We're a small start-up that builds houses from earth and mortar, and we need a large construction 3D printer with two print heads working at the same time. A few builders have agreed to take the first sets next season, and after that I expect about 10 sets a year. Each head should print a round room 7 m across, with walls up to 3.6 m high. The two rooms must join through an opening 4 m wide. A blank spot in the middle of each room is fine if it stays under 1.6 m across. Some customers will add rooms later, so the frame has to extend without changing what already stands.

Each head lays 200 litres an hour at 100 mm/s anywhere in its area, starting with a 12 mm first layer on the slab. Each has to carry 20 kg of mix and hose. Layers should land within 5 mm of each other. The mix is gritty and sets, so one person must be able to open the head for washing every evening with no more than one hand tool. We buy the pumps separately: 25 mm bore hose, 10 bar at the head, and an enable input that you can switch.

It works outdoors in rain and mud, and must hold still in 70 km/h gusts when stopped. Power is one ordinary 230 V, 16 A socket, 2 kW for the set without pumps. People will be walking around it, so anyone in the way must be able to stop it by touch, and it stays dead until someone resets it. It travels by truck and goes up with four people and a telehandler: no rigid piece over 4.5 m, and under 800 kg altogether.

## Design

**Covering two rooms with short pieces**

Two 7 m rooms side by side make a site about 14 m long. A gantry would need rails of that length and a bridge of over 7 m, all spliced to stay under 4.5 m and all levelled on mud. I put a column in the middle of each room instead, with an arm that climbs it, turns round it and carries a head in and out. The price is a blank spot round the column, which the brief allows.

The nozzle travels from 575 to 4,080 mm along the arm and stands 410 mm beside the column's axis, so its radius runs from 706 to 4,100 mm. The columns stand 6,616 mm apart. The two circles then cross over a width of 2 × √(4,100² − 3,308²) = 4.8 m, enough for the opening. Closer columns would widen it, but one arm's tip sweeps 4.35 m and the other's cable loop 2.15 m behind its hub. That leaves only 0.12 m between them.

Guys from the working columns would cut through the arms' sweep. A ring on top ties both columns to a third that only props, and that can be guyed on its outer side. A triangular ring would need 6.6 m sides. A hexagon uses six 3.4 m beams and six equal corners, and each corner keeps a free side with three cones for a later beam.

**Columns and arm**

The empty head is about 24 kg, and with 20 kg of mix and hose the tip carries 44 kg, or 432 N. The arm with its stay, belt, signs and filled chain weighs about 32 kg. At the root that gives 432 × 3.77 + 314 × 2.0 = 2.26 kN m, or 7.1 kN in each chord of a ladder 320 mm deep. A 50.8 × 3 mm tube has 450 mm², so it sees 16 MPa. Stiffness matters more: 432 × 3,800³ / (3 × 69,000 × 23 × 10⁶) = 5 mm of droop from the chords alone. It is steady at a given radius, so control can correct it. A flat ladder is weak sideways, so one stay tube runs from the hub to the lower chord at 2,990 mm.

Columns and beams use the same tube, three chords on a 320 mm triangle. All of it is 6061-T6, sawn, coped and TIG welded in jigs. At ten sets a year no die or mould pays, so the structure starts as tube, bar, plate or sheet, and a few guards and shoes are printed in nylon. Sections join by turned cones with a 1:20 taper pin. The spigot's hole is offset by 0.2 mm, so the pin draws the faces together. At the arm's root the upper chord's pin, which takes the pull, sees 7,100 / (2 × 123) = 29 MPa in shear.

**Climbing and turning round a column**

Turning the whole column would need bearings at its foot and in the ring, and it could no longer brace the frame. So a welded S355 cage climbs the fixed column, and a drum turns on the cage by a slewing ring of 444 mm bore. About the column the moment is 432 × 4.08 + 314 × 2.3 = 2.5 kN m. Roller groups 345 mm apart turn that into 7.2 kN, or 1.8 kN on each of four rollers with the arm square to a face. Between two faces that grows by 1.155, and the outer roller of a pair takes 1.15 times its share, so about 2.4 kN; slewing adds to it. I buy rollers rated 4 kN, on eccentric studs that set their play. Welding pulls the rings out of flat, so the bearing's seats are milled afterwards.

A rope hoist stretches and lets go if it breaks, so the lift is a module 3 rack and pinion. The moving mass is about 180 kg with the payload, or 1,770 N. The servo gives 1.9 N m × 80 × 0.47 / 0.027 m = 2,650 N through a worm gearbox. The worm locks itself, and the brake must be ordered to hold 1,770 × 0.027 / 80 = 0.6 N m. Above 4,600 mm of lift the head would meet the ring's free corners, so the upper stop stands at 4,510 mm. The top rack is cut to 78 teeth, as its end trips the limit switch 5 mm before the stop.

The slew servo's 0.64 N m through 160:1 and 182:22 makes 847 N m before losses; I rate it at 640. Its 1 N m brake holds about 1,300 N m, which I estimate as a 22 m/s gust. The radial servo gives 0.64 × 10 / 0.0287 = 223 N before losses, on a toothed belt along the ladder. Its brake makes it 135 mm long. Let down 48 mm to clear a closed shelf, it would strike the box's floor, so the shelf has a slot through which the shaft leaves toward the belt door.

**Metering grit**

A single screw lets the pump's 10 bar push mix through at rest. Two intermeshing screws close off chambers of 39 cm³ a turn, so 200 L/h needs 85 rpm and the flow should all but stop with the screws. Ten bar asks 10⁶ × 39 × 10⁻⁶ / 2π = 6.2 N m of the 18 available; the rest is for friction. Screws and barrel are hardened 420 stainless, and the barrel has no ports, so it is a simple piece to replace. For washing, a 10 mm spanner takes off four cover screws, then the four nuts that hold nose and barrel.

**Hose and leads**

The hose and two leads follow the head in a bought chain 75 mm high. Its upper run spans about 3.5 m freely, so I order it as self-supporting over 4 m. A trough along the arm would stand in the head's way. The lower run and the bend lie in a folded trough under and behind the hub. The lift's own cable hangs from the column, so it never crosses the slewing ring. The mortar hose limits slewing to 370 degrees, which the control has to keep, as the slew has no hard stop. It needs one with a trailing dog, as the range is more than a full turn, or a fault could tear the hose under pressure. The arm's three drives and their supply sit behind a gasketed lid, walled off from the wet belt.

**Putting it up**

Hubs leave the works all but complete. On site the bases are levelled and anchored, the columns pinned, and the hubs lowered over them from above, where they get their lift pinions and drum covers. The ring is pinned together on the ground and lifted on, then arms, stays, belts, troughs and chains follow. The slew's mesh and the head's belt are set by sliding the gearboxes' adapter plates, the arm's belt by screws at its tip.

**Against the brief**

- Room and opening: met, 8.2 m across and 4.8 m wide. Two plain 7 m circles would cross over only 2.3 m, so there a 4 m opening gets short straight jambs, within reach at √(3,308² + 2,000²) = 3,866 mm. Walls: met, 4.2 m. Blank spot: met, 1.41 m.
- Extension: met, one free side on every corner.
- Speed: met. The worst place is the innermost radius, where 12 degrees/s gives 0.209 × 575 = 120 mm/s across the arm.
- First layer: met on a flat slab, as the nozzle comes down to 10 mm at the limit switch. That leaves only 2 mm for a dip; for a deeper one the bases must be let down on their jacks, which have 7 mm left.
- Output: to be tested with real mix; the screws displace 250 L/h at 107 rpm.
- Payload: 20 kg is inside the drives' ratings; the rollers' uneven sharing is to be tested.
- Layers within 5 mm: to be tested. The slew mesh's backlash alone is 0.16 × 4,100 / 273 = 2.4 mm, and the gearbox's play and sway come on top. All three have to be added up before release; the adapter's slots let the mesh be set closer.
- Washing: met, one 10 mm spanner; the nozzle is rinsed on its pipe, as its clamp would take a key as well. The arm outreaches the walls, so once they stand the head comes down to a person only through the opening, before any lintel is laid; after that it must be washed from a scaffold. Pump: met, with a 25 mm hose tail and a switched enable lead.
- 10 bar: to be tested. With the nozzle blocked, 1 MPa on the barrel's register of 4,960 mm² puts 1.2 kN on each of the nose's four M6 nuts. That is much for wing nuts tightened by hand, so they are hexagon nuts, and the cover's screws take the same spanner. At their drive's peak of 28 N m the screws could add 10 × 28 / 6.2 = 45 bar, so a burst disc in the nose's floor opens at 16 bar, downward and behind the cover. Each nut then bears 1.6 × 4,960 / 4 = 2.0 kN, and 6 N m on the spanner clamps it with about 5 kN. Whether gritty mix leaves freely by the disc's 10 mm bore is to be tried with a blocked nozzle.
- Gusts: to be tested. The slew brake holds 79 km/h by estimate. With the power off a gust also pushes the head along the arm: 70 km/h is 232 Pa, which on its outline of 0.28 × 0.86 m, at a coefficient of 2, makes about 112 N. The radial brake holds 1 × 10 / 0.0287 = 348 N. For the frame nothing is shown yet: its sway and the pull on its anchors and guys, which aren't in the model, must be calculated.
- Rain and mud: to be tested.
- Power: the drives' rated work comes to 2 × (80 + 134 + 42 + 352) = 1,200 W for both arms; the draw with losses is to be tested against 2 kW.
- Stop by touch: missed in part. A rope round each arm drops all drives until reset, but no rope guards the chain's loop, which sweeps up to 2.15 m behind the hub. At the head's cover the rope stands only 13 mm out, while the arm needs about 70 mm to stop from full slewing speed once its brake has shut. Slewing slowly near people is no way out, as 100 mm/s at the innermost radius takes 10 of the 12 degrees/s. The rope must stand out beyond the whole stopping way, on holders that give, and a second must guard the loop; both take from the 0.12 m to the other arm, and what is left must be checked. The nozzle hangs up to 0.3 m below the rope and can strike someone whom the rope passes over, so the head needs a touch guard that drops the drives too and gives over the whole stopping way.
- Longest piece: met, the arm at 4.0 m. Mass: estimated at 600 to 690 kg, to be weighed. Erection with four people and a telehandler: to be tried.
- Ten sets a year, the first next season: not shown. Columns and beams take 441 braces a set, so the welding hours have to be worked out, and a date set for the missing pieces.

Three more points stay open. The lift has no separate fall catch behind worm and brake. It needs one that grips the column if pinion or worm fails, as people walk below. Where the circles overlap the arms can meet each other, and only the control prevents it; slew switches must keep the second arm out of the overlap. And the chain's free span rests on what its supplier guarantees at 2 kg/m, against which the filled hose and leads must be weighed.

The model that follows doesn't have these pieces yet, and all hold up its release:

- Lift: fall catch.
- Slew: hard stop, overlap switches, ropes.
- Head: touch guard.

design.py (build123d, millimetres) builds the pieces and their assembly, and ends with product, the parts list, where each made piece names the folder of its shop programs. Its other words: bodies: what moves as one, the first standing still; joins: how the copies of a body hold; joints: a tree, each at 0 in the pose drawn; stops: copies that meet at the end of a range; couples: gears, screws, belts and cables; cables: drawn only; order: each copy with the way it comes from, and how far; show: about six seconds of the product at work; yearly: how many are made in a year; spec: the ratings, loads, sizes and flows of such a product; drives: what moves each axis; tools: tool points with their payload. Part 1 of 5:

FILE: design.py
"""Two-arm polar construction printer: a ring of six lattice beams on three columns, two of which carry a climbing, slewing arm with a print head."""
from collections import defaultdict, namedtuple
from math import acos, atan2, cos, degrees, hypot, pi, radians, sin, sqrt, tan

from build123d import *


UP, DOWN = (Align.CENTER, Align.CENTER, Align.MIN), (Align.CENTER, Align.CENTER, Align.MAX)
CLEAR = {3: 3.4, 4: 4.5, 5: 5.5, 6: 6.6, 8: 9, 10: 11, 12: 13.5, 16: 18}
PITCH = {3: 0.5, 4: 0.7, 5: 0.8, 6: 1, 8: 1.25, 10: 1.5, 12: 1.75, 16: 2, 24: 3}

# Truss system: three chords on a triangle, a zigzag of braces in each face, a rung across each end
CHORD_D, CHORD_WALL = 50.8, 3
BRACE_D, BRACE_WALL = 19.05, 2
TRUSS, BAY, RUNG_AT = 320, 225, 65
COPE_R, GROOVE_R = CHORD_D / 2, CHORD_D / 2 + 0.02
TRUSS_R, FACE = TRUSS / sqrt(3), TRUSS / sqrt(12)
DEPTH = TRUSS_R + FACE
BRACE_SPAN, BRACE_LEAN = hypot(TRUSS, BAY), degrees(atan2(BAY, TRUSS))
BEAM, LOWER, UPPER = 3400, 3100, 2000
BAYS = {BEAM: 14, LOWER: 13, UPPER: 8}

# Conical couplers
CONE_D, CONE_L, CONE_TAPER = 29, 40, 0.125
SOCKET_L, COLLAR_L, PLUG_L, PLUG_D, SOCKET_BORE = 50, 15, 12, 44.6, 20
FOOT_COLLAR, FOOT_THREAD, FOOT_DOWELS, FOOT_DOWEL = 25, 24, [(0, -17), (0, 17)], (6, 16, 10)  # the dowels' diameter, length and depth
PIN_D, PIN_TAPER, PIN_AT, PIN_ENDS = 12.5, 0.05, 20, (27.5, -33)
# The pin slides in by hand, and a hammer's tap seats its last 0.4 in the socket. The spigot's hole is wider and offset, so that the taper draws the faces together.
PIN_SEAT, PIN_DRAW = -0.02, 0.4  # on the two holes' diameters
CLIP_AT, CLIP_WIRE, CLIP_HOLE = -28, 2, 2.3
LEAD_IN, DOWEL_PRESS, DOWEL_SLIP = 0.6, -0.02, 0.03
FOOT_DOWEL_HOLES = (FOOT_DOWEL[0] + DOWEL_SLIP, 6.2)  # one dowel places a bolted spigot; the other only clocks it, and its hole takes up the scatter of their distance

# Ring and its corners
SIDE = 3820
STUB = (SIDE - BEAM) / 2 - FACE
STUB_RUNG, POST_UP, POST_DOWN, POST_RUNG = 88, 115, 125, 95
BEAM_SIGN, SIGN_T = (3350, 256), 1.21
SIGN_TIES, TIE_W, TIE_T, TIE_NECK = (0, 4, 9, 13), 4.8, 1.2, 11

# Base
BASE_T, BASE_TOP, BASE_HUB_R, BASE_LEG_W, JACK_R, ANCHOR_R = 15.88, 35, 230, 72, 370, 300  # the jacks lie inside the circle of the hanging hose and leads
BASE_HOLE_R, BUFFER_R, BUFFER, BUFFER_POST, JACK_H, BASE_EARTH = 150, 198, (40, 50), 65, 58, (0, 200)
COLUMN_FOOT = BASE_TOP + FOOT_COLLAR
COLUMN_TOP = COLUMN_FOOT + LOWER + UPPER
RING_Z = COLUMN_TOP + POST_DOWN + DEPTH

# Rack on its rail
MODULE, RACK_TEETH, RACK_W, RACK_H = 3, 97, 19.05, 22.225
RACK_L = RACK_TEETH * pi * MODULE
RACK_Y, RACK_SCREWS, RACK_THREAD = -40, (110, 360, 585, 810), 9  # off the middle of the face, to leave room for the gearbox
TOP_RACK_TEETH, TOP_RACK_SCREWS = 78, (110, 360, 585, 705)  # cut short, as its end trips the upper limit switch
RAIL_W, RAIL_T, RAIL_END = 31.75, 9.525, 10
RAIL_BACK = FACE + BRACE_D / 2
RACK_BACK = RAIL_BACK + RAIL_T
STOP_T, STOP_FOOT, STOP_ARM, STOP_SCREWS, STOP_BUFFER_AT = 15.88, (22, 68), (66, 19), (-56, -14), 46

# Hub and arm are laid out from the column's axis, with z = 0 on the arm's lower chord and x along the arm.
LIFT_HIGH = 4510  # here the stop's screws clear the column's braces
HEAD_IN, HEAD_OUT, SLEW_RANGE = 575, 4080, 185
# The two printing units: corner of the ring, height, heading, and how far out the head stands
UNITS = {"near": (4, 4495, -108.7, 2800), "far": (0, 4400, -31.3, 3800)}

# Geared servos. A shaft's diameter gives its key's width and top (DIN 6885); a gearbox has its diameter, length, pilot, screws, their radius, and shaft.
KEYS, KEYWAY_PLAY = {16: (5, 10), 20: (6, 12.5), 25: (8, 15.5)}, (0.05, 0.3)
Gearbox = namedtuple("Gearbox", "d length pilot screw r shaft")
SMALL, LARGE, WORM = Gearbox(60, 82, 40, 5, 26, 16), Gearbox(80, 115, 60, 6, 35, 20), Gearbox(100, 84, 70, 8, 42.5, 25)
SHAFT_D, (KEY_W, KEY_TOP) = SMALL.shaft, KEYS[SMALL.shaft]
SHAFT_L, LIFT_SHAFT_L, PILOT_H, FRAME, WORM_OFFSET, WORM_INPUT = 46, 38, 3, 60, 50, 80
MOTOR_L, SOCKET_AT = {"Radial": 135, "Extruder": 125, "Slew": 135, "Lift": 175}, (41, 40)  # the socket: from the axis, and from the far end
LIFT_TEETH, SLEW_TEETH, PINION_W, PINION_HUB, BACKLASH, SLEW_BACKLASH = 18, 22, 20, (44, 14), 0.2, 0.08
LIFT_R, SLEW_R = LIFT_TEETH * MODULE / 2, SLEW_TEETH * MODULE / 2
SETTING, ADAPTER_T = 2, 6.35  # each way, in the slots by which the slew's mesh and the head's belt are set
SLEW_ADAPTER, HEAD_ADAPTER = ((144, 80), (63, 22)), ((88, 64), (37, 14))  # a gearbox's plate, and its screws, which stand clear of pinion, pulley and belt
GUARD_WALL, GUARD_GAP, GUARD_FLAT, GUARD_EAR = 3, 4, 6, (14, 4)
SLEW_GUARD, LIFT_GUARD = (42, 40, (90, 270)), (51, 40, (90, 180))  # inside radius, depth, and where the ears lie

# Lift cage: a rolled shell between two rings carries the arm's moment, and six ribs carry the rollers
GEAR_TEETH, GEAR_T, GEAR_BORE_R, GEAR_BOLT_R = 182, 15.88, 246, 257
FOOT_Z, FOOT_RING_T, FOOT_RING_R, FOOT_TONGUE, REGISTER_STEP = -155, 9.53, 265, (178, 50), 2
CAGE_BORE_R, CAGE_R, CAGE_RING_T, CAGE_TOP, CAGE_LIP = 218, 248, 12.7, 345, (222, 3)
TONGUE, TONGUE_Y, EYE_R = (138, 58), -33, 200  # the holes in the tongues take three M8 eye bolts to hoist or hang the hub
GEAR_Z, RIB_Z, RIB_TOP = FOOT_Z + REGISTER_STEP - GEAR_T, FOOT_Z + FOOT_RING_T, CAGE_TOP + CAGE_LIP[1] - CAGE_RING_T
RIB_H, LIFT_LOW = RIB_TOP - RIB_Z, BASE_TOP + BUFFER_POST + BUFFER[1] - FOOT_Z
SHELL_R, SHELL_T, SHELL_CORNER, FACE_WINDOW, ROLLER_NOTCH = 245, 2.28, 20, (28, -70, 262), (19, -8, 198)  # half the angle, and the two edges
RIB_T, RIB_AT, RIB_IN, RIB_WAIST, RIB_OUT = 7.94, 140, 122, 172, 198.2
TRACK_D, TRACK_W, TRACK_LIP_D, TRACK_Z = 54, 36, 65, (-111, -44, 234, 301)
TRACK_X = FACE + CHORD_D / 2 + TRACK_D / 2
TRACK_HOLE = 12.1  # for an M12 stud's plain shank
LIFT_X, LIFT_Z = RACK_BACK + RACK_H - MODULE + LIFT_R, 195
LIFT_PLATE_Y, LIFT_PLATE_T, LIFT_PLATE_X = RACK_Y + 22, 7.94, (108, 242)
LIMIT_X, LIMIT_LEAD, SENSING_GAP, SWITCH_HOLE = 124, 5, 3, 8.4  # a limit switch runs off the rack's end 5 before the buffer
HOME_X, HOME_Z, FLAG = -55, 200, (253, 20)  # the slew's home switch in the box's wall, and its flag on the cage

# Drum and root box
DRUM_R, DRUM_BORE_R, RING_SPLIT_R, RING_H, RING_SINK = 282, 255, 249, 27, 9.5
INNER_BOLT_R, OUTER_BOLT_R, RING_BOLTS, RING_SEAL = 235, 268.5, 12, (245, 257, 2.5)
DECK_T, DECK_TOP, FLOOR_T, FLOOR_Z = 9.53, 345, 4.76, -138
FACING, CLAMPING_HOLES = 1, [(-250, -228), (250, -228)]  # the slewing ring's seat is milled after welding
FLOOR_TOP, RING_SEAT = FLOOR_Z + FLOOR_T, DECK_TOP - FACING
SLEW_Y = -(GEAR_TEETH + SLEW_TEETH) * MODULE / 2
WALL_H = DECK_TOP - DECK_T - FLOOR_TOP
BOX_REAR, BOX_FRONT, BOX_IN, BOX_OUT, WALL_T, WALL_BEND = -400, 280, -260, -360, 2.28, 3.5
FRONT_T, FRONT_IN, FRONT_TOP = 9.53, -222, 400
POSTS, POST_W, POST_T, POST_R = (0, 60, 120, 180), 70, 6.35, 276
COVER_T, COVER_R, COVER_GAP, COVER_EDGE, COVER_BEND, COVER_SCREW_AT, COVER_SCREWS = 1.52, 2, 7, 14, 38, 24, (35, WALL_H / 2, WALL_H - 35)
RIM_T, RIM_Y, RIM_W, SILL_Z, PARTITION_X, DRAIN_AT = 4.76, -357, 15, -55, 146, (215, -335)
LID_T, LID_GASKET_T, LID_GAP = 3.04, 3, 2
# Left, right, lower and upper edge of the sealed lid over the electrics, and of the door to the radial drive
LID = (BOX_REAR + WALL_T + 1, PARTITION_X, SILL_Z - RIM_W, DECK_TOP - DECK_T - 1)
DOOR = (PARTITION_X + 2, BOX_FRONT - 1, FLOOR_TOP + 3, LID[3])
SWITCH_X, SWITCH_SCREWS, ROPE_EYE_AT, SWITCH_SEAT, SWITCH_NECK = 236, [(-36, 12), (36, 12)], (272, 35), (93, 51), 45

# Arm
ARM_Y = -300
ARM_ROOT, ARM_TIP, ARM_FIRST_NODE, ARM_BAY, ARM_BAYS = BOX_FRONT + FRONT_T + FOOT_COLLAR, 4300, 100, 210, 18
ARM_BRACE_SPAN, ARM_BRACE_LEAN = hypot(TRUSS, ARM_BAY), degrees(atan2(ARM_BAY, TRUSS))
END_POST_D, END_POST_WALL, END_POST_X, ROOT_POST_X = 31.75, 3, 4275, 386
TIP_BAR, TIP_BAR_T, ROPE_AT = (400, 56, 22), 9.53, 185
ARM_SIGN, ARM_SIGN_X, ARM_SIGN_BAYS = (1380, 258), 2300, (6, 9, 11)
ROUND_SPACER = (8, 4.3)
STAY_D, STAY_WALL, STAY_X, STAY_SIDE = 44.45, 2, 2990, 50
LUG_T, LUG_W, LUG_REACH, EYE_T, EYE_REACH, STAY_END_L = 9.53, 26, 34, 14, 50, 14
STAY_ROOT, STAY_TIP = (POST_R + LUG_REACH, POSTS[1]), (STAY_X, ARM_Y + STAY_SIDE)

# Radial belt, T10 x 25
BELT_Z, BELT_W, BELT_T, PULLEY_R, PULLEY_TEETH, PULLEY_W = TRUSS / 2, 25, 2, 27.7, 18, 29
DRIVE_X, IDLER_X, SHELF_Z, SHELF_T, SHELF_SLOT = 233, 4190, 128, 6.35, 24
CLEVIS, CLEVIS_WALL, CLEVIS_AXLE, TENSION_Z = (44.45, 63.5, 25.4), 6.35, 48, 9

# Carriage, laid out from the nozzle's x
PLATE_T, PLATE_IN = 9.53, ARM_Y - PULLEY_R - BELT_T - 0.05
PLATE_OUT, PLATE_HALF, PLATE_WING, PLATE_FOOT = PLATE_IN - PLATE_T, 50, 105, -76
ROLLER_R, ROLLER_W, ROLLER_GROOVE, ROLLER_X = 20, 44, 36, 75
ROLLER_Z = ROLLER_R + CHORD_D / 2
ROLLERS = [(-ROLLER_X, TRUSS + ROLLER_Z), (ROLLER_X, TRUSS + ROLLER_Z), (0, -ROLLER_Z)]
ROLLER_BEARING, SHAFT_BEARING, SEAL = (12, 28, 8), (17, 35, 10), (17, 30, 7)
ROLLER_SEAT, SHAFT_SEAT = ROLLER_BEARING[1] - 0.08, SHAFT_BEARING[1] - 0.01  # a press fit in acetal, and K7 in aluminium
ROLLER_SLOT, AXLE_STUD, AXLE_SHANK, AXLE_FLATS, E_CLIP = 9, 24, 7, 17, (9, 18.8, 1.1)
CLAMP, CLAMP_SCREWS, CLAMP_SQUEEZE = (2 * PLATE_HALF, 63.5, 12.7), (60, 44), 0.25
CLAMP_GROOVE, BELT_PITCH = (5.5, 34, 2.6), 10  # for the teeth of a T10 belt, DIN 7721
ARM_STOP_T, ARM_STOP_AT, ARM_SWITCH_AT, ARM_BUFFER, ARM_SWITCH_GAP = 9.53, (-35, 38), (-35, 60), (25, 15), 4

# Print head
HEAD_Y, HEAD_Z, HEAD_MOTOR_Y = -410, 490, -230
TIMING_MODULE, TIMING_TEETH, TIMING_W, TIMING_BACKLASH = 2, 20, 20, 0.12
TWIN = TIMING_MODULE * TIMING_TEETH
HEAD_PLATE, HEAD_PLATE_Y, HEAD_PLATE_T, TOP_PLATE_T, SPACER_L = (88, 272), -330, 12.7, 3.04, 42
SPACERS = [(x, y) for x in (-38, 38) for y in (-202, -290, -370, -458)]
BLOCK_W, BLOCK_L, BLOCK_R, CASE_H, GEAR_ROOM, CASE_SHOULDER = 84, 112, 4, 55, (47, 26), 26
CASE_TOP_SCREWS, CASE_BACK_SCREWS = [(x, y) for x in (-28, 28) for y in (-351, -453)], [(x, z) for x in (-16, 16) for z in (-12, -43)]
CASE_THREADS = {"top": 15, "under": 16, "back": 13}
TIE_RODS = [(x, y) for x in (-36, 36) for y in (-30, 30)]
RECESS, REGISTER_W, GASKET_T, GASKET_GAP, DRAIN = 4, 58, 1.5, 1.25, (10, 3)
REGISTER_H = RECESS - GASKET_GAP  # the barrel's shoulder seats when its gasket is squeezed by a sixth
DOWELS, DOWEL = [(-33, 0), (33, 0)], (4, 12, 7)
# Over the inlet's room each shaft passes a wiper, a chamber of grease and a pressure seal; what still leaks runs out by the drains under the gear case.
INLET_H, ROOM_W, INLET_ROOM, WIPER, GREASE_H, DRAIN_Y, SHAFT_HOLE = 65, 46, 41, (17, 32, 4), 7, 17, 19
PORT_Z, G1, G_HALF, GREASE_THREAD = 23.5, (33.25, 2.309), (20.96, 1.814), 8  # pipe threads (ISO 228), for studs to ISO 1179
GREASE_Z, SEAL_Z = INLET_ROOM + WIPER[2] + GREASE_H / 2, INLET_ROOM + WIPER[2] + GREASE_H + SEAL[2]
BARREL, BARREL_BORE = (63.5, 101.6, 108), 50.6
NOSE_H, NOSE_ROOM, OUTLET_D, PIPE_D, PIPE_WALL, PIPE_SEAT = 30, 16, 32, 38.1, 3, 3
BURST_DISC, BURST_L, BURST_AT = (16.662, 1.337), NOSE_H - RECESS - NOSE_ROOM, -34  # G3/8, flush with the room's floor, between the pipe and the cover
INLET_Z = HEAD_Z - CASE_H - INLET_H
BARREL_TOP = INLET_Z + REGISTER_H
NOSE_TOP = BARREL_TOP - BARREL[2] + REGISTER_H
AUGER_D, AUGER_ROOT, AUGER_LEAD, AUGER_FLIGHT, AUGER_L = 50, 29, 32, 14.5, 96
AUGER_TOP, AUGER_SPIGOT, AUGER_PIN, AUGER_PIN_AT = INLET_Z - 4, (14, 20), (5, 26), 11
FERRULE_D, FERRULE_L, BEAD, CLAMP_GAP = 50.5, 21.5, (43.5, 3.175, 0.9), 1.2  # tri-clamp 1.5 in, ISO 2852
FERRULE_Z, NOZZLE_BORE, CLAMP_BOLT_X = -131, 25, 37
NOZZLE_Z, SPOUT = -300, (28.575, 1.6, 100)  # the nozzle comes down to 10 over the ground at the limit switch
HEAD_COVER, HEAD_COVER_Y, HEAD_COVER_Z = (98, 26, 380), PLATE_OUT - 130, -78
COVER_POSTS = [(x, z) for x in (-34, 34) for z in (-20, 105)]  # low enough for nose and barrel to slide off past them

# Cable chain. Its upper run carries itself from the saddle's shoe to the carriage; its lower run and its bend lie in a trough.
CHAIN_Y, CHAIN_W, CHAIN_H, CHAIN_R, CHAIN_PITCH, CHAIN_SIDE, CHAIN_BAR = -410, 88, 75, 305, 90, 7, (18, 5)
CHAIN_LINKS, CHAIN_FIXED, CHAIN_END = 55, 120, -220
CHAIN_ROOM, CHAIN_DROP = 56, 21  # between its cross bars; and its floor under the deck's, which leaves the lid's screws free
CHAIN_FLOOR = FLOOR_TOP - CHAIN_DROP
CHAIN_LOW = CHAIN_FLOOR + CHAIN_H / 2
CHAIN_HIGH = CHAIN_LOW + 2 * CHAIN_R
CHAIN_SCREWS = [(x, y) for x in (15, 42) for y in (-40, 40)]
BRACKET_T, BRACKET_BEND, BRACKET_X, BRACKET_SCREWS = 3.04, 3, (-280, -50), [(-92, 468), (-64, 468), (-78, 450)]
BRACKET_SLOT = (-82, -392, 76, 24, -12)  # its middle, length, width and slant
SADDLE_T, SADDLE_SCREWS, FORK_W = 6.35, [(-340, 375), (-305, 375)], CHAIN_W + 4
SHOE_L, SHOE_T, SHOE_RAMP, SHOE_LEG, SHOE_RIB, SHOE_SCREWS = 80, 10, (15, 5), (10, 24), 5, [(-25, -14), (25, -14)]
SADDLE_FLOOR = CHAIN_HIGH - CHAIN_H / 2 - SHOE_T
TROUGH_T, TROUGH_BEND, TROUGH_W, TROUGH_H, TROUGH_TIP = 2.28, 2.5, CHAIN_W + 5, 50, 25  # its width inside, and its walls at the hub and at the tail
TROUGH_Z, TROUGH_CORNER = CHAIN_FLOOR - TROUGH_T, 4
HANGERS, HANGER_T, HANGER_POST, HANGER_ARM, HANGER_TAB, HANGER_SCREWS = (50, -390), 9.53, 22, 16, (16, 2), (-28, 28)
TAB_PLAY = 0.4  # of a hanger's tab in the trough, and of the shoe on the saddle

# Electrics on the inner wall of the root box: x and z
SUPPLY_AT, RAIL_AT, BOARD_AT = (-312, 193), (-235, -5), (65, 262)
DRIVES_AT = {"extruder": (-210, 254), "radial": (-115, 254), "chopper": (-210, 124), "slew": (-115, 124)}
SUPPLY_HOLES, DRIVE_HOLES, RAIL_HOLES = [(x, y) for x in (-45, 45) for y in (-114, 114)], [(0, -54), (0, 54)], [(-125, 0), (125, 0)]
BOARD, BOARD_HOLES, STANDOFF_L = (110, 84, 1.6), [(x, y) for x in (-50, 50) for y in (-37, 37)] + [(0, 37), (0, -12)], 10
BOARD_LIFT, CLINCH_HOLE, STANDOFF_HOLE = STANDOFF_L - WALL_T, 5.4, 4.2
MODULES = {"Breaker": (36, 66), "Logic supply": (52, 56), "Contactor": (36, 62), "Safety relay": (22.5, 68), "Fuse block": (27, 52), "Terminal block": (42, 44)}  # width and depth
HUB_RAIL = {"terminals": ("Terminal block", -85), "logic": ("Logic supply", -20), "fuses": ("Fuse block", 45)}
BIG_GLANDS = {"mains": (-340, -335), "control": (-300, -335), "extruder": (95, -335)}
SMALL_GLANDS = {"rope": (-100, -335), "in": (126, -297), "out": (96, -297), "pressure": (126, -335)}
BOARD_PLUGS = {"supply": (-38, 35), "bus": (-20, 35), "antenna": (32, 22), **{f"input {k + 1}": (13.5 * k - 34, -35) for k in range(6)}}
HOSE_D = 37
ANTENNA_Z, EARTH_AT, LID_EARTH_AT, LUG = 300, (-86, -30), (60, 150), (17, 2.5, 0.8)
PLUG_R, STOP_BOX = 27, (72, 72, 62)

# The site box lies on the ground by the third column, outside both arms' circles; X runs along its rail, and the leads to the units leave on -Y.
SITE_BOX, SITE_WALL, SITE_FLOOR, SITE_LID_T, SITE_BOX_R, STOP_BOX_R = (340, 290, 115), 5, 10, 5, 2600, 4800
SITE_SUPPLY_AT, SITE_RAIL_AT, RESET_AT, ENTRY_Z = (0, 65), (0, -60), (0, 65), 40
SITE_RAIL = {"breaker": ("Breaker", -114), "logic": ("Logic supply", -68), "relay": ("Safety relay", -29), "first": ("Contactor", 2), "second": ("Contactor", 40),
             "fuses": ("Fuse block", 74), "terminals": ("Terminal block", 111)}
ENTRIES = {"control": (40, -1), "mains": (85, -1), "lift": (130, -1), "pump": (85, 1)}  # for each unit: how far to its side, and in which wall
LOOP_TIE_Z, LOOP_LOW = 2550, 75  # the lift's travelling cable: where it is tied to the column, and its bight when the hub is down


def polar(r, angle):
    return r * cos(radians(angle)), r * sin(radians(angle))


def frame_at(origin, z, x=None):
    """The place whose z axis points along z."""
    return Location(Plane(origin, x_dir=x, z_dir=z))


def turned(profile):
    """The half section (radius, z) of a turned piece, ready to revolve about Z."""
    with BuildSketch(Plane.XZ) as half:
        Polygon(*profile, align=None)
    return half.sketch


def annulus(outer, inner, plane=Plane.XY):
    with BuildSketch(plane) as ring:
        Circle(outer / 2)
        Circle(inner / 2, mode=Mode.SUBTRACT)
    return ring.sketch


def blind_hole(origin, into, d, depth):
    """A tapped hole at its major diameter, with the tap drill running on three pitches under it."""
    core, floor = (d - PITCH[d]) / 2, depth + 3 * PITCH[d]
    with BuildPart() as hole:
        revolve(turned([(0, 0), (d / 2, 0), (d / 2, depth), (core, depth), (core, floor), (0, floor + 0.6 * core)]), Axis.Z)
    return frame_at(origin, into) * hole.part


def lead_in(origin, into, d):
    """The chamfer at the mouth of a hole."""
    with BuildPart() as mouth:
        Cone(d / 2 + LEAD_IN, d / 2 - LEAD_IN, 2 * LEAD_IN, align=UP)
    return frame_at(origin, into) * mouth.part


def dowel_hole(origin, into, d, depth):
    """Reamed to that depth, with its drill running on under it."""
    r, drill = d / 2, round(d - 0.2, 1) / 2
    with BuildPart() as hole:
        revolve(turned([(0, 0), (r + LEAD_IN, 0), (r, LEAD_IN), (r, depth), (drill, depth), (drill, depth + 2), (0, depth + 2 + 0.36 * drill)]), Axis.Z)
    return frame_at(origin, into) * hole.part


# ---------------------------------------------------------------- truss pieces

def chord(length):
    with BuildPart() as tube:
        extrude(annulus(CHORD_D, CHORD_D - 2 * CHORD_WALL), length)
    return tube.part


def make_beam_chord():
    return chord(BEAM - 2 * SOCKET_L)


def make_lower_chord():
    return chord(LOWER - SOCKET_L - COLLAR_L)


def make_upper_chord():
    return chord(UPPER - SOCKET_L - COLLAR_L)


def make_corner_post():
    return chord(POST_DOWN + DEPTH + POST_UP - SOCKET_L)


def lacing(span, lean, d=BRACE_D, wall=BRACE_WALL):
    """A tube along X, coped at both ends to chords that lean from Z."""
    with BuildPart() as tube:
        extrude(annulus(d, d - 2 * wall, Plane.YZ), span / 2, both=True)
        with Locations((-span / 2, 0, 0), (span / 2, 0, 0)):
            Cylinder(COPE_R, 3 * CHORD_D, rotation=(0, lean, 0), mode=Mode.SUBTRACT)
    return tube.part


def make_brace():
    return lacing(BRACE_SPAN, BRACE_LEAN)


def make_rung():
    return lacing(TRUSS, 0)


def saddle(left, right):
    """What a corner tube loses at a post on the origin: the post's circle, and the mitres to its neighbours."""
    with BuildSketch() as cut:
        Polygon((0, 0), polar(1.5 * CHORD_D, left), (-CHORD_D, CHORD_D), (-CHORD_D, -CHORD_D), polar(1.5 * CHORD_D, -right), align=None)
        Circle(COPE_R)
    return cut.sketch


TIE_MITRES, STUB_MITRES, LOW_STUB_MITRES = (29.8, 44.8), (44.8, 59.8), (70, 70)


def make_corner_tie():
    with BuildPart() as tie:
        extrude(annulus(CHORD_D, CHORD_D - 2 * CHORD_WALL, Plane.YZ), TRUSS / 2, both=True)
        end = Pos(-TRUSS / 2, 0) * saddle(*TIE_MITRES)
        extrude(end, CHORD_D, both=True, mode=Mode.SUBTRACT)
        extrude(end.mirror(Plane.YZ), CHORD_D, both=True, mode=Mode.SUBTRACT)
    return tie.part


def stub(mitres):
    with BuildPart() as tube:
        extrude(annulus(CHORD_D, CHORD_D - 2 * CHORD_WALL, Plane.YZ), STUB - COLLAR_L)
        extrude(saddle(*mitres), CHORD_D, both=True, mode=Mode.SUBTRACT)
    return tube.part


def make_upper_stub():
    return stub(STUB_MITRES)


def make_lower_stub():
    return stub(LOW_STUB_MITRES)


def cone_r(depth, play=0.0):
    return (CONE_D - CONE_TAPER * depth - play) / 2


SOCKET_OUTSIDE = [(CHORD_D / 2 - 0.5, 0), (CHORD_D / 2, -0.5), (CHORD_D / 2, -SOCKET_L), (PLUG_D / 2, -SOCKET_L), (PLUG_D / 2, 1 - SOCKET_L - PLUG_L), (PLUG_D / 2 - 1, -SOCKET_L - PLUG_L)]
SOCKET_INSIDE = [(cone_r(0) + 1, 0), (cone_r(1), -1), (cone_r(CONE_L + 2), -CONE_L - 2), (SOCKET_BORE / 2, -CONE_L - 2), (SOCKET_BORE / 2, -SOCKET_L - PLUG_L)]
CONE = [(0, CONE_L), (cone_r(CONE_L, 0.1) - 1, CONE_L), (cone_r(CONE_L - 1, 0.1), CONE_L - 1), (cone_r(0, 0.1), 0), (CHORD_D / 2 - 0.5, 0), (CHORD_D / 2, -0.5)]
SPIGOT = [*CONE, (CHORD_D / 2, -COLLAR_L), (PLUG_D / 2, -COLLAR_L), (PLUG_D / 2, 1 - COLLAR_L - PLUG_L), (PLUG_D / 2 - 1, -COLLAR_L - PLUG_L), (0, -COLLAR_L - PLUG_L)]
FOOT_SPIGOT = [*CONE, (CHORD_D / 2, 0.5 - FOOT_COLLAR), (CHORD_D / 2 - 0.5, -FOOT_COLLAR), (0, -FOOT_COLLAR)]


def pin_r(along, play=0.0):
    """The taper, 1:20, that far from the chord's axis toward its thick end."""
    return (PIN_D + PIN_TAPER * along + play) / 2


PIN = [(0, PIN_ENDS[1]), (pin_r(PIN_ENDS[1]) - 1, PIN_ENDS[1]), (pin_r(PIN_ENDS[1] + 2), PIN_ENDS[1] + 2), (pin_r(PIN_ENDS[0] - 0.6), PIN_ENDS[0] - 0.6), (pin_r(PIN_ENDS[0]) - 0.6, PIN_ENDS[0]), (0, PIN_ENDS[0])]
SOCKET_HOLE, SPIGOT_HOLE = (-PIN_AT, PIN_SEAT), (PIN_AT - PIN_DRAW / 2, PIN_DRAW)


def taper_bored(profile, z, play):
    """A coupler whose hole for the pin is widest on +X."""
    with BuildPart() as piece:
        revolve(turned(profile), Axis.Z)
        with Locations(Plane.YZ * Pos(0, z)):
            Cone(pin_r(-CHORD_D, play), pin_r(CHORD_D, play), 2 * CHORD_D, mode=Mode.SUBTRACT)
    return piece.part


def make_socket():
    return taper_bored(SOCKET_OUTSIDE + SOCKET_INSIDE[::-1], *SOCKET_HOLE)


def make_spigot():
    return taper_bored(SPIGOT, *SPIGOT_HOLE)


def make_bolted_spigot():
    """Two dowels place it, and turn its hole to the socket's."""
    with BuildPart() as spigot:
        add(taper_bored(FOOT_SPIGOT, *SPIGOT_HOLE))
        add(blind_hole((0, 0, -FOOT_COLLAR), (0, 0, 1), 12, FOOT_THREAD), mode=Mode.SUBTRACT)
        add([dowel_hole((x, y, -FOOT_COLLAR), (0, 0, 1), FOOT_DOWEL[0] + DOWEL_PRESS, FOOT_DOWEL[2]) for x, y in FOOT_DOWELS], mode=Mode.SUBTRACT)
    return spigot.part


def make_truss_pin():
    """A tap on its thin end frees it."""
    with BuildPart() as pin:
        revolve(turned(PIN), Axis.Z)
        with Locations(Plane.YZ * Pos(0, CLIP_AT)):
            Cylinder(CLIP_HOLE / 2, 2 * PIN_D, mode=Mode.SUBTRACT)
    return pin.part


def make_r_clip():
    hump = pin_r(CLIP_AT) + CLIP_WIRE / 2 + 0.02
    with BuildPart() as clip:
        with BuildLine() as wire:
            Line((-14, 0), (18, 0))
            TangentArc((18, 0), (18, 9), tangent=(1, 0))
            bend = TangentArc((18, 9), (12, 6), tangent=(-1, 0))
            TangentArc(bend @ 1, polar(hump, 50), tangent=bend % 1)
        with BuildSketch(Plane.YZ.offset(-14)):
            Circle(CLIP_WIRE / 2)
        sweep(path=wire.wire())
    return clip.part


def truss_node(length, k):
    """Along a section, where its zigzag turns for the k-th time."""
    return length / 2 + (k - BAYS[length] / 2) * BAY


# On the sign, whose X runs along the beam: where a cable tie takes a brace, with Y along that brace
TIE_PLACES = [Pos(truss_node(BEAM, b + 0.5) - BEAM / 2, 0) * Rot(0, 0, -BRACE_LEAN * (-1) ** b) * Pos(0, side * 95) for b in SIGN_TIES for side in (-1, 1)]


def beam_sign_outline():
    with BuildSketch() as outline:
        RectangleRounded(*BEAM_SIGN, 8)
        with Locations(*TIE_PLACES), GridLocations(TIE_NECK + TIE_T + 0.6, 0, 2, 1):
            Rectangle(TIE_T + 1.2, TIE_W + 1.2, mode=Mode.SUBTRACT)
    return outline.sketch


def plate(outline, thickness):
    with BuildPart() as blank:
        extrude(outline, thickness)
    return blank.part


def make_beam_sign():
    return plate(beam_sign_outline(), SIGN_T)


def make_cable_tie():
    """Round a brace that lies along Y under the sign, and over the sign's face."""
    r = BRACE_D / 2 + 0.03
    with BuildPart() as tie:
        with BuildSketch(Plane.XZ):
            for grow, mode in ((TIE_T, Mode.ADD), (0, Mode.SUBTRACT)):
                with Locations((0, -BRACE_D / 2)):
                    Circle(r + grow, mode=mode)
                    Rectangle(TIE_NECK + 2 * grow, r + SIGN_T + grow, align=(Align.CENTER, Align.MIN), mode=mode)
        extrude(amount=TIE_W / 2, both=True)
    return tie.part


# ---------------------------------------------------------------- base and rack

CHORDS, FACES, LEGS = (60, 180, 300), (0, 120, 240), (45, 135, 225, 315)


def base_outline():
    with BuildSketch() as outline:
        Circle(BASE_HUB_R)
        for angle in LEGS[:2]:
            SlotCenterToCenter(2 * JACK_R, BASE_LEG_W, rotation=angle)
        fillet([v for v in outline.vertices() if abs(hypot(v.X, v.Y) - BASE_HUB_R) < 0.1 and min(abs(v.X), abs(v.Y)) > 1], 40)
        Circle(BASE_HOLE_R, mode=Mode.SUBTRACT)
        with Locations(*[polar(ANCHOR_R, a) for a in LEGS]):
            Circle(CLEAR[16] / 2, mode=Mode.SUBTRACT)
    return outline.sketch


def make_base_plate():
    with BuildPart() as base:
        extrude(base_outline(), BASE_T)
        with Locations(*[polar(JACK_R, a) for a in LEGS]):
            Hole(24 / 2)
        with Locations(*[polar(BUFFER_R, a) for a in FACES]):
            Hole(8 / 2)
        with Locations(*[polar(TRUSS_R, a) for a in CHORDS]):
            Hole(CLEAR[12] / 2)
        for (x, y), d in zip(FOOT_DOWELS, FOOT_DOWEL_HOLES):
            with Locations(*[Rot(0, 0, a) * Pos(TRUSS_R + x, y) for a in CHORDS]):
                Hole(d / 2)
        with Locations(BASE_EARTH):
            Hole(4 / 2)
    return base.part


def make_jack():
    with BuildPart() as jack:
        revolve(turned([(0, 0), (40, 0), (40, 5), (20, 12), (12, 12), (12, JACK_H), (0, JACK_H)]), Axis.Z)
        with BuildSketch(Plane.XY.offset(JACK_H)):
            RegularPolygon(6, 6, major_radius=False)
        extrude(amount=-12, mode=Mode.SUBTRACT)
    return jack.part


def buffer(d, height, stud, length):
    with BuildPart() as rubber:
        revolve(turned([(0, -length), (stud / 2, -length), (stud / 2, 0), (d / 2, 0), (d / 2, height - 2), (d / 2 - 2, height), (0, height)]), Axis.Z)
    return rubber.part


def make_lift_buffer():
    return buffer(*BUFFER, 8, 14)


def make_arm_buffer():
    return buffer(*ARM_BUFFER, 6, 9)


def rack_gap():
    """One tooth gap in the YZ plane, its root toward -Y, on the pitch line y = 0."""
    slope, half = tan(radians(20)), pi * MODULE / 4 + 0.05
    return [(y, side * (half + y * slope)) for y, side in ((-1.25 * MODULE, -1), (MODULE + 1, -1), (MODULE + 1, 1), (-1.25 * MODULE, 1))]


def toothed_bar(teeth, screws):
    """Along Z from the middle of a gap, with its back on y = 0."""
    with BuildPart() as bar:
        with BuildSketch(Plane.YZ):
            with Locations((0, 0.1)):
                Rectangle(RACK_H, teeth * pi * MODULE - 0.2, align=Align.MIN)
            with Locations(*[(RACK_H - MODULE, k * pi * MODULE) for k in range(teeth + 1)]):
                Polygon(*rack_gap(), align=None, mode=Mode.SUBTRACT)
        extrude(amount=RACK_W / 2, both=True)
        add([blind_hole((0, 0, z), (0, 1, 0), 6, RACK_THREAD) for z in screws], mode=Mode.SUBTRACT)
    return bar.part


def make_rack():
    return toothed_bar(RACK_TEETH, RACK_SCREWS)


def make_top_rack():
    return toothed_bar(TOP_RACK_TEETH, TOP_RACK_SCREWS)


LOWER_RACKS, UPPER_RACKS = [LOWER - k * RACK_L for k in (3, 2, 1)], [0, RACK_L]
STOP_AT = LIFT_HIGH + CAGE_TOP + CAGE_LIP[1] + BUFFER[1] - COLUMN_FOOT - LOWER
LIMIT_Z = (round(COLUMN_FOOT + LOWER_RACKS[0] - LIFT_LOW - LIMIT_LEAD), round(COLUMN_FOOT + LOWER + UPPER_RACKS[-1] + TOP_RACK_TEETH * pi * MODULE - LIFT_HIGH + LIMIT_LEAD))
LOWER_RAIL_HOLES = [(z + s, CLEAR[6]) for z in LOWER_RACKS for s in RACK_SCREWS]
UPPER_RAIL_HOLES = [(z + s, CLEAR[6]) for z, screws in zip(UPPER_RACKS, (RACK_SCREWS, TOP_RACK_SCREWS)) for s in screws] + [(STOP_AT + z, CLEAR[8]) for z in STOP_SCREWS]


def rail(length, holes):
    with BuildPart() as bar:
        with Locations((0, RAIL_T / 2, RAIL_END)):
            Box(RAIL_W, RAIL_T, length - 2 * RAIL_END, align=UP)
        for z, d in holes:
            with Locations(Plane.XZ * Pos(0, z)):
                Hole(d / 2)
    return bar.part


def make_lower_rail():
    return rail(LOWER, LOWER_RAIL_HOLES)


def make_upper_rail():
    return rail(UPPER, UPPER_RAIL_HOLES)


def lift_stop_outline():
    """X runs out from the rail, and Y up from the buffer's seat."""
    (foot, drop), (reach, height) = STOP_FOOT, STOP_ARM
    with BuildSketch() as outline:
        Polygon((0, -drop), (foot, -drop), (foot, 0), (reach, 0), (reach, height), (0, height), align=None)
        fillet(outline.vertices().filter_by_position(Axis.X, 1, reach), 3)
    return outline.sketch


def make_lift_stop():
    with BuildPart() as stop:
        extrude(lift_stop_outline(), STOP_T)
        with Locations(*[frame_at((0, y, STOP_T / 2), (1, 0, 0)) for y in STOP_SCREWS], frame_at((STOP_BUFFER_AT, 0, STOP_T / 2), (0, 1, 0))):
            Cylinder(8 / 2, STOP_FOOT[0], align=UP, mode=Mode.SUBTRACT)
    return stop.part


# ---------------------------------------------------------------- standard parts

def screw(d, length, head, head_h, key, domed=False):
    with BuildPart() as body:
        crown = [(head / 2, 0.15 * head_h), (0.45 * head, 0.4 * head_h), (0.2 * head + 0.3, head_h)] if domed else [(head / 2, 0.9 * head_h), (head / 2 - 0.1 * head_h, head_h)]
        revolve(turned([(0, -length), (d / 2 - 0.5, -length), (d / 2, 0.5 - length), (d / 2, 0), (head / 2, 0), *crown, (0, head_h)]), Axis.Z)
        with BuildSketch(Plane.XY.offset(head_h)):
            RegularPolygon(key / 2, 6, major_radius=False)
        extrude(amount=-0.55 * head_h, mode=Mode.SUBTRACT)
    return body.part


def cap_screw(d, length):
    head, key = {3: (5.5, 2.5), 4: (7, 3), 5: (8.5, 4), 6: (10, 5), 8: (13, 6), 10: (16, 8), 12: (18, 10)}[d]
    return screw(d, length, head, d, key)


def button_screw(d, length):
    return screw(d, length, 1.9 * d, 0.55 * d, {3: 2, 4: 2.5, 5: 3, 6: 4}[d], domed=True)


def hex_screw(d, length, flats, head_h):
    with BuildPart() as body:
        with BuildSketch():
            RegularPolygon(flats / 2, 6, major_radius=False)
        extrude(amount=head_h)
        Cylinder(d / 2, length, align=DOWN)
    return body.part


def nut(d, flats, height):
    with BuildPart() as body:
        with BuildSketch():
            RegularPolygon(flats / 2, 6, major_radius=False)
            Circle(d / 2, mode=Mode.SUBTRACT)
        extrude(amount=height)
    return body.part


def lock_nut(d):
    flats, height, top = {4: (7, 3.2, 5), 10: (16, 8.4, 11.4), 12: (18, 10.8, 14.4)}[d]
    with BuildPart() as body:
        add(nut(d, flats, height))
        revolve(turned([(d / 2, height), (0.47 * flats, height), (0.4 * flats, top), (d / 2, top)]), Axis.Z)
    return body.part


def make_grease_nipple():
    """DIN 71412 A, M6."""
    with BuildPart() as body:
        revolve(turned([(0, -5.5), (3, -5.5), (3, 0), (2.4, 3), (2.4, 5.5), (3.25, 7), (2.4, 9.5), (0, 9.5)]), Axis.Z)
        add(nut(4, 7, 3))
    return body.part


def set_screw(d, length):
    with BuildPart() as body:
        revolve(turned([(0, -length), (d / 2 - 0.6, -length), (d / 2, 0.6 - length), (d / 2, 0), (0, 0)]), Axis.Z)
        with BuildSketch():
            RegularPolygon(d / 4, 6, major_radius=False)
        extrude(amount=-0.45 * d, mode=Mode.SUBTRACT)
    return body.part


def spacer_thread(d, length):
    return min(max(12, 2 * d), length - 1.5)


def spacer(d, flats, length, stud):
    """A hexagon spacer on z = 0: a stud below, a tapped hole on top."""
    with BuildPart() as body:
        with BuildSketch():
            RegularPolygon(flats / 2, 6, major_radius=False)
        extrude(amount=length)
        Cylinder(d / 2, stud, align=DOWN)
        with Locations((0, 0, length)):
            Hole(d / 2, spacer_thread(d, length))
    return body.part


def rod(d, length, align=UP):
    with BuildPart() as body:
        Cylinder(d / 2, length, align=align)
        chamfer(body.edges().filter_by(GeomType.CIRCLE), 0.4)
    return body.part


def make_clinch_nut():
    with BuildPart() as body:
        revolve(turned([(2, -0.9), (CLINCH_HOLE / 2, -0.9), (CLINCH_HOLE / 2, 0), (3.95, 0), (3.95, 2), (2, 2)]), Axis.Z)
    return body.part


def round_spacer(length):
    return plate(annulus(*ROUND_SPACER), length)


def bearing_ring(size, outer):
    bore, outside, width = size
    split = bore + 0.32 * (outside - bore)
    return plate(annulus(outside, split + 0.6) if outer else annulus(split, bore), width)

def gland(d, bore):
    with BuildPart() as body:
        neck, dome, top = {12: (6, 8.4, 22), 16: (7.6, 10.6, 25)}[d]
        revolve(turned([(bore / 2, -8), (d / 2, -8), (d / 2, 0), (neck, 1), (neck, 5.5), (dome, 5.5), (dome, top - 6), (neck, top), (bore / 2, top)]), Axis.Z)
        add(nut(d - 2, d + 3, 3.5))
    return body.part


def make_proximity_switch():
    """M8 x 1, its sensing face on z = 0."""
    with BuildPart() as body:
        revolve(turned([(0, 0), (4, 0), (4, 36), (3, 36), (3, 42), (0, 42)]), Axis.Z)
    return body.part


# ---------------------------------------------------------------- gears and geared servos

def gear_outline(module, teeth, backlash):
    """Involute teeth of 20 degrees, one of them on +X."""
    pitch = module * teeth / 2
    base, root, tip = pitch * cos(radians(20)), pitch - 1.25 * module, pitch + module
    involute = lambda r: degrees(tan(acos(base / r)) - acos(base / r))
    half = lambda r: degrees((pi * module - 2 * backlash) / 4 / pitch) + involute(pitch) - involute(max(r, base))
    start = max(base, root)
    radii = [start + (tip - start) * k for k in (0, 0.15, 0.4, 0.7, 1)]
    edges = []
    for k in range(teeth):
        at = 360 * k / teeth
        for side in (-1, 1):
            flank = [Vector(polar(r, at + side * half(r))) for r in radii]
            edges.append(Edge.make_spline(flank) if root < base else Edge.make_three_point_arc(*flank[::2]))
            if root < base:
                edges.append(Edge.make_line(polar(root, at + side * half(root)), flank[0]))
        edges.append(Edge.make_three_point_arc(*(polar(tip, at + side * half(tip)) for side in (-1, 0, 1))))
        edges.append(Edge.make_three_point_arc(polar(root, at + half(root)), polar(root, at + 180 / teeth), polar(root, at + 360 / teeth - half(root))))
    return Face(Wire(edges))


def keyway(d):
    """Its width, and its top from the axis."""
    return tuple(size + play for size, play in zip(KEYS[d], KEYWAY_PLAY))


def keyed_bore(d):
    with BuildSketch() as bore:
        Circle(d / 2)
        Rectangle(*keyway(d)[::-1], align=(Align.MIN, Align.CENTER))
    return bore.sketch


PINION_L, PINION_SCREW_Z = PINION_W + PINION_HUB[1], PINION_W + PINION_HUB[1] / 2


def pinion(teeth, backlash, bore):
    """Teeth from z = 0 up, then the hub with its set screw over the key."""
    with BuildPart() as wheel:
        extrude(gear_outline(MODULE, teeth, backlash), PINION_W)
        Cylinder(PINION_HUB[0] / 2, PINION_L, align=UP)
        extrude(keyed_bore(bore), PINION_L, mode=Mode.SUBTRACT)
        add(lead_in((0, 0, PINION_L), (0, 0, -1), bore), mode=Mode.SUBTRACT)
        with Locations(Plane.YZ * Pos(0, PINION_SCREW_Z)):
            Cylinder(6 / 2, PINION_HUB[0], align=UP, mode=Mode.SUBTRACT)
    return wheel.part


def make_lift_pinion():
    return pinion(LIFT_TEETH, BACKLASH, WORM.shaft)


def make_slew_pinion():
    return pinion(SLEW_TEETH, SLEW_BACKLASH, LARGE.shaft)


def guard_screws(size):
    return [polar(size[0] + GUARD_WALL + GUARD_EAR[0] / 2 - 1, angle) for angle in size[2]]


def pinion_guard(size, pitch_r, mate):
    """A cup over a pinion, on a plate at z = 0. The rack or gear, whose far side lies at z = mate, passes through it on +X."""
    r, depth, angles = size
    with BuildPart() as cup:
        with BuildSketch():
            for angle, spot in zip(angles, guard_screws(size)):
                with Locations(Vector(spot) - Vector(polar(GUARD_EAR[0] / 2, angle))):
                    SlotCenterToCenter(GUARD_EAR[0], GUARD_EAR[0], rotation=angle)
            add(holes(guard_screws(size), CLEAR[4]), mode=Mode.SUBTRACT)
        extrude(amount=GUARD_EAR[1])
        for grow, mode in ((GUARD_WALL, Mode.ADD), (0, Mode.SUBTRACT)):
            with BuildSketch():
                Circle(r + grow)
                with Locations((pitch_r + GUARD_FLAT + grow, 0)):
                    Rectangle(r, 4 * r, align=(Align.MIN, Align.CENTER), mode=Mode.SUBTRACT)
            extrude(amount=depth + grow, mode=mode)
        with Locations((pitch_r - MODULE - GUARD_GAP, 0, 0)):
            Box(r, 4 * r, mate + GUARD_GAP, align=(Align.MIN, Align.CENTER, Align.MIN), mode=Mode.SUBTRACT)
    return cup.part


def make_slew_guard():
    return pinion_guard(SLEW_GUARD, SLEW_R, FLOOR_Z - GEAR_Z)


def make_lift_guard():
    return pinion_guard(LIFT_GUARD, LIFT_R, LIFT_PLATE_Y - RACK_Y + RACK_W / 2)


def output_shaft(box, length):
    """Out of the gearbox's face on z = 0, with its key on +X."""
    width, top = KEYS[box.shaft]
    with BuildPart() as shaft:
        with Locations((0, 0, -12)):
            Cylinder(box.shaft / 2 - 0.01, length + 12, align=UP)
        chamfer(shaft.edges().sort_by(Axis.Z)[-1], 0.6)
        with Locations((top / 2, 0, 5)):
            Box(top, width, length - 7, align=UP)
    return shaft.part


def flange_spots(box):
    return [polar(box.r, a) for a in LEGS]


def flange_thread(box):
    return 2 * box.screw + 2


def output_face(case, box, pilot_h):
    """A gearbox's case with the pilot, the tapped holes and the shaft's bore in its face on z = 0."""
    with BuildPart() as gearbox:
        add(case)
        Cylinder(box.pilot / 2, pilot_h, align=UP)
        with Locations(*flange_spots(box)):
            Cylinder(box.screw / 2, flange_thread(box), align=DOWN, mode=Mode.SUBTRACT)
        with Locations((0, 0, -12.05)):
            Cylinder(box.shaft / 2 + 0.02, 20, align=UP, mode=Mode.SUBTRACT)
    return gearbox.part


def planetary_gearbox(box):
    with BuildPart() as case:
        Cylinder(box.d / 2, box.length - 20, align=DOWN)
        with BuildSketch(Plane.XY.offset(-box.length)):
            RectangleRounded(FRAME + 2, FRAME + 2, 6)
        extrude(amount=20)
    return output_face(case.part, box, PILOT_H)


def make_worm_gearbox():
    """Its worm lies along Y beside the output, and takes the motor on -Y."""
    with BuildPart() as case:
        with BuildSketch():
            RectangleRounded(WORM.d, WORM.d, 28)
        extrude(amount=-WORM.length)
        with BuildSketch(Plane.XZ.offset(WORM_INPUT)), Locations((WORM_OFFSET, -WORM.length / 2)):
            RectangleRounded(FRAME + 2, FRAME + 2, 9)
        extrude(amount=-18)
        with BuildSketch(Plane.XZ.offset(WORM_INPUT)), Locations((WORM_OFFSET, -WORM.length / 2)):
            Circle(28)
        extrude(amount=-WORM_INPUT - WORM.d / 2)
    return output_face(case.part, WORM, 1.5)


def servo(axis):
    """60 mm frame, its flange on z = 0, with the encoder's cap and a socket at the far end."""
    length = MOTOR_L[axis]
    with BuildPart() as motor:
        with BuildSketch() as frame:
            Rectangle(FRAME, FRAME)
            chamfer(frame.vertices(), 7)
        extrude(amount=24 - length)
        Cylinder(FRAME / 2 - 2, length, align=DOWN)
        with Locations((-SOCKET_AT[0], 0, SOCKET_AT[1] - length)):
            Box(14, 22, 26, align=(Align.MIN, Align.CENTER, Align.CENTER))
    return motor.part


def adapter_screws(size):
    return [(x * size[1][0], y * size[1][1]) for x in (-1, 1) for y in (-1, 1)]


def adapter(box, size):
    """The plate on a gearbox's face, which slides with it when the mesh or the belt is set."""
    with BuildPart() as mount:
        with BuildSketch():
            RectangleRounded(*size[0], 6)
            add([gearbox_seat(box), holes(adapter_screws(size), box.screw)], mode=Mode.SUBTRACT)
        extrude(amount=ADAPTER_T)
    return mount.part


def make_slew_adapter():
    return adapter(LARGE, SLEW_ADAPTER)


def make_head_adapter():
    return adapter(SMALL, HEAD_ADAPTER)


def toothed_wheel():
    """T10, 18 teeth, between flanges."""
    with BuildPart() as wheel:
        with BuildSketch():
            Circle(PULLEY_R)
            with PolarLocations(PULLEY_R, PULLEY_TEETH):
                Trapezoid(7.6, 5.2, 65, rotation=90, mode=Mode.SUBTRACT)
        extrude(amount=PULLEY_W / 2, both=True)
        with Locations(*[(0, 0, side * (PULLEY_W - 1.5) / 2) for side in (-1, 1)]):
            Cylinder(PULLEY_R + 4, 1.5)
    return wheel.part


def make_pulley():
    """Bored and keyed, with a set screw over the key."""
    with BuildPart() as pulley:
        add(toothed_wheel())
        extrude(keyed_bore(SHAFT_D), PULLEY_W, both=True, mode=Mode.SUBTRACT)
        with Locations(Plane.YZ):
            Cylinder(5 / 2, PULLEY_R, align=UP, mode=Mode.SUBTRACT)
    return pulley.part


def belt(span):
    """Round pulleys on the origin and at x = span."""
    with BuildPart() as loop:
        with BuildSketch(), Locations((span / 2, 0)):
            SlotCenterToCenter(span, 2 * (PULLEY_R + BELT_T))
            SlotCenterToCenter(span, 2 * PULLEY_R, mode=Mode.SUBTRACT)
        extrude(amount=BELT_W / 2, both=True)
    return loop.part


# ---------------------------------------------------------------- lift cage

def holes(spots, d):
    """Round holes in the sketch that is being built."""
    with BuildSketch() as circles, Locations(*spots):
        Circle(d / 2)
    return circles.sketch


def ring_bolts(r):
    return [polar(r, 360 * (k + 0.5) / RING_BOLTS) for k in range(RING_BOLTS)]


def make_slew_gear():
    """Its bore goes over the foot ring's register."""
    with BuildPart() as gear:
        extrude(gear_outline(MODULE, GEAR_TEETH, SLEW_BACKLASH), GEAR_T)
        Hole(GEAR_BORE_R)
        add(lead_in((0, 0, GEAR_T), (0, 0, -1), 2 * GEAR_BORE_R), mode=Mode.SUBTRACT)
        with Locations(*ring_bolts(GEAR_BOLT_R)):
            Hole(CLEAR[6] / 2)
    return gear.part


TONGUE_HOLES = {y: [tuple(Vector(EYE_R, y).rotate(Axis.Z, a))[:2] for a in FACES] for y in (0, TONGUE_Y)}
REGISTER_PLAY = 0.05


def cage_ring_outline(r, tongue, y):
    """A ring with a tongue inward on each face of the column."""
    with BuildSketch() as outline:
        add(annulus(2 * r, 2 * CAGE_BORE_R))
        with PolarLocations(0, len(FACES)), Locations((tongue[0], y)):
            RectangleRounded(CAGE_BORE_R + 8 - tongue[0], tongue[1], 8, align=(Align.MIN, Align.CENTER))
        add(holes(TONGUE_HOLES[y], CLEAR[8]), mode=Mode.SUBTRACT)
    return outline.sketch


def foot_ring_outline():
    return cage_ring_outline(FOOT_RING_R, FOOT_TONGUE, 0)


def top_ring_outline():
    return cage_ring_outline(CAGE_R, TONGUE, TONGUE_Y)


def make_foot_ring():
    """Its tongues land on the buffers; the gear's seat and register are milled into its underside after welding."""
    with BuildPart() as ring:
        extrude(foot_ring_outline(), FOOT_RING_T)
        extrude(annulus(2 * FOOT_RING_R + 2, 2 * (GEAR_BORE_R - REGISTER_PLAY)), REGISTER_STEP, mode=Mode.SUBTRACT)
        with Locations(*ring_bolts(GEAR_BOLT_R)):
            Hole(6 / 2)
    return ring.part


def make_cage_ring():
    """The slewing ring's seat, and the lip that centres it, are milled after welding."""
    with BuildPart() as ring:
        extrude(top_ring_outline(), CAGE_RING_T)
        extrude(annulus(2 * CAGE_R + 2, 2 * (CAGE_LIP[0] - REGISTER_PLAY), Plane.XY.offset(CAGE_RING_T)), -CAGE_LIP[1], mode=Mode.SUBTRACT)
        with Locations(*ring_bolts(INNER_BOLT_R)):
            Hole(8 / 2)
    return ring.part


# Each opening of the shell: its middle, half its angle, and its lower and upper edge
SHELL_OPENINGS = ([(a, *FACE_WINDOW) for a in FACES] + [(a, ROLLER_NOTCH[0], RIB_Z - 2 * SHELL_CORNER, ROLLER_NOTCH[1]) for a in CHORDS]
                  + [(a, ROLLER_NOTCH[0], ROLLER_NOTCH[2], RIB_TOP + 2 * SHELL_CORNER) for a in CHORDS])


def shell_opening(middle, half, low, high):
    with BuildPart() as opening:
        with BuildSketch(Plane.XZ), Locations((SHELL_R - SHELL_T / 2, low)):
            Rectangle(2 * SHELL_T, high - low, align=(Align.CENTER, Align.MIN))
        revolve(axis=Axis.Z, revolution_arc=2 * half)
        fillet(opening.edges().sort_by(SortBy.LENGTH)[:4], SHELL_CORNER)
    return Rot(0, 0, middle - half) * opening.part


def make_cage_shell():
    """A window on each face for the drive and the nuts, and notches at each chord for the rollers."""
    with BuildPart() as shell:
        extrude(annulus(2 * SHELL_R, 2 * (SHELL_R - SHELL_T), Plane.XY.offset(RIB_Z)), RIB_H)
        add([shell_opening(*opening) for opening in SHELL_OPENINGS], mode=Mode.SUBTRACT)
    return shell.part


def make_cage_rib():
    """X runs out from the column's face, Y up."""
    half = [(RIB_OUT, RIB_Z), (RIB_IN + 22, RIB_Z), (RIB_IN, RIB_Z + 22), (RIB_IN, TRACK_Z[1] + 14), (RIB_WAIST, TRACK_Z[1] + 64)]
    with BuildPart() as rib:
        with BuildSketch():
            Polygon(*half[::-1], *[(x, RIB_Z + RIB_TOP - z) for x, z in half], align=None)
            add(holes([(TRACK_X, z) for z in TRACK_Z], TRACK_HOLE), mode=Mode.SUBTRACT)
        extrude(amount=RIB_T)
    return rib.part


def make_lift_plate():
    inner, outer = LIFT_PLATE_X
    with BuildPart() as mount:
        with BuildSketch():
            Polygon((FOOT_TONGUE[0] + 8, RIB_Z), (outer, RIB_Z), (outer, RIB_TOP), (inner, RIB_TOP), (inner, -10), align=None)
            with Locations((FLAG[0], HOME_Z)):
                Rectangle(2 * (FLAG[0] - outer), FLAG[1], align=(Align.MAX, Align.CENTER))
            with Locations((182, 35)):
                RectangleRounded(68, 150, 20, mode=Mode.SUBTRACT)
            add(holes([(LIFT_X - x, LIFT_Z - y) for x, y in guard_screws(LIFT_GUARD)], 4), mode=Mode.SUBTRACT)
            add(Pos(LIFT_X, LIFT_Z) * gearbox_seat(WORM), mode=Mode.SUBTRACT)
            add(holes([(LIMIT_X, z) for z in LIMIT_Z], SWITCH_HOLE), mode=Mode.SUBTRACT)
        extrude(amount=LIFT_PLATE_T)
    return mount.part


TRACK_GAP = TRUSS / 2 - TRACK_W / 2 - RIB_AT


def make_track_stud():
    """Bears on the rib at z = 0."""
    # Its eccentric, which presses the tyre onto the chord, is drawn in the middle of its throw
    top = TRACK_GAP + TRACK_W
    with BuildPart() as stud:
        revolve(turned([(0, -23), (5.2, -23), (6, -22.2), (6, 0), (12, 0), (12, TRACK_GAP - 0.05), (9, TRACK_GAP - 0.05), (9, top + 0.05), (12, top + 0.05), (12, top + 2), (0, top + 2)]), Axis.Z)
        with BuildSketch(Plane.XY.offset(top + 2)):
            RegularPolygon(3, 6, major_radius=False)
        extrude(amount=-6, mode=Mode.SUBTRACT)
    return stud.part


def chord_groove(root, z):
    """The section of a groove that lies on a chord, in a roller of that radius."""
    with BuildSketch(Plane.XZ) as groove, Locations((root + CHORD_D / 2, z)):
        Circle(GROOVE_R)
    return groove.sketch


def make_track_tyre():
    with BuildPart() as tyre:
        extrude(annulus(TRACK_LIP_D, 18.06, Plane.XY.offset(TRACK_GAP)), TRACK_W)
        revolve(chord_groove(TRACK_D / 2, TRACK_GAP + TRACK_W / 2), Axis.Z, mode=Mode.SUBTRACT)
    return tyre.part


# ---------------------------------------------------------------- drum and root box

def race(side):
    """Where the two rings of the slewing ring meet."""
    r = RING_SPLIT_R + side * 0.04
    return [(r + side, 0), (r + side, 6), (r, 7), (r + 5, 13), (r, 19), (r + side * 1.5, 20), (r + side * 1.5, RING_H)]


def make_slewing_inner():
    bore, gap = CAGE_LIP[0], CAGE_TOP - RING_SEAT
    with BuildPart() as ring:
        revolve(turned([(bore, gap + LEAD_IN), (bore + LEAD_IN, gap), (race(-1)[0][0], gap), *race(-1)[1:], (bore, RING_H)]), Axis.Z)
        with Locations(*[(*spot, RING_H) for spot in ring_bolts(INNER_BOLT_R)]):
            CounterBoreHole(CLEAR[8] / 2, 7.5, RING_SINK)
    return ring.part


def make_slewing_outer():
    """Its spigot goes into the top deck's bore."""
    spigot, drop = DRUM_BORE_R - REGISTER_PLAY, -CAGE_LIP[1]
    with BuildPart() as ring:
        revolve(turned([*race(1)[1:], (DRUM_R - 1, RING_H), (DRUM_R, RING_H - 1), (DRUM_R, 0), (spigot, 0), (spigot, drop + LEAD_IN), (spigot - LEAD_IN, drop), (race(1)[0][0], drop)]), Axis.Z)
        with Locations(*ring_bolts(OUTER_BOLT_R)):
            Hole(CLEAR[8] / 2)
    return ring.part
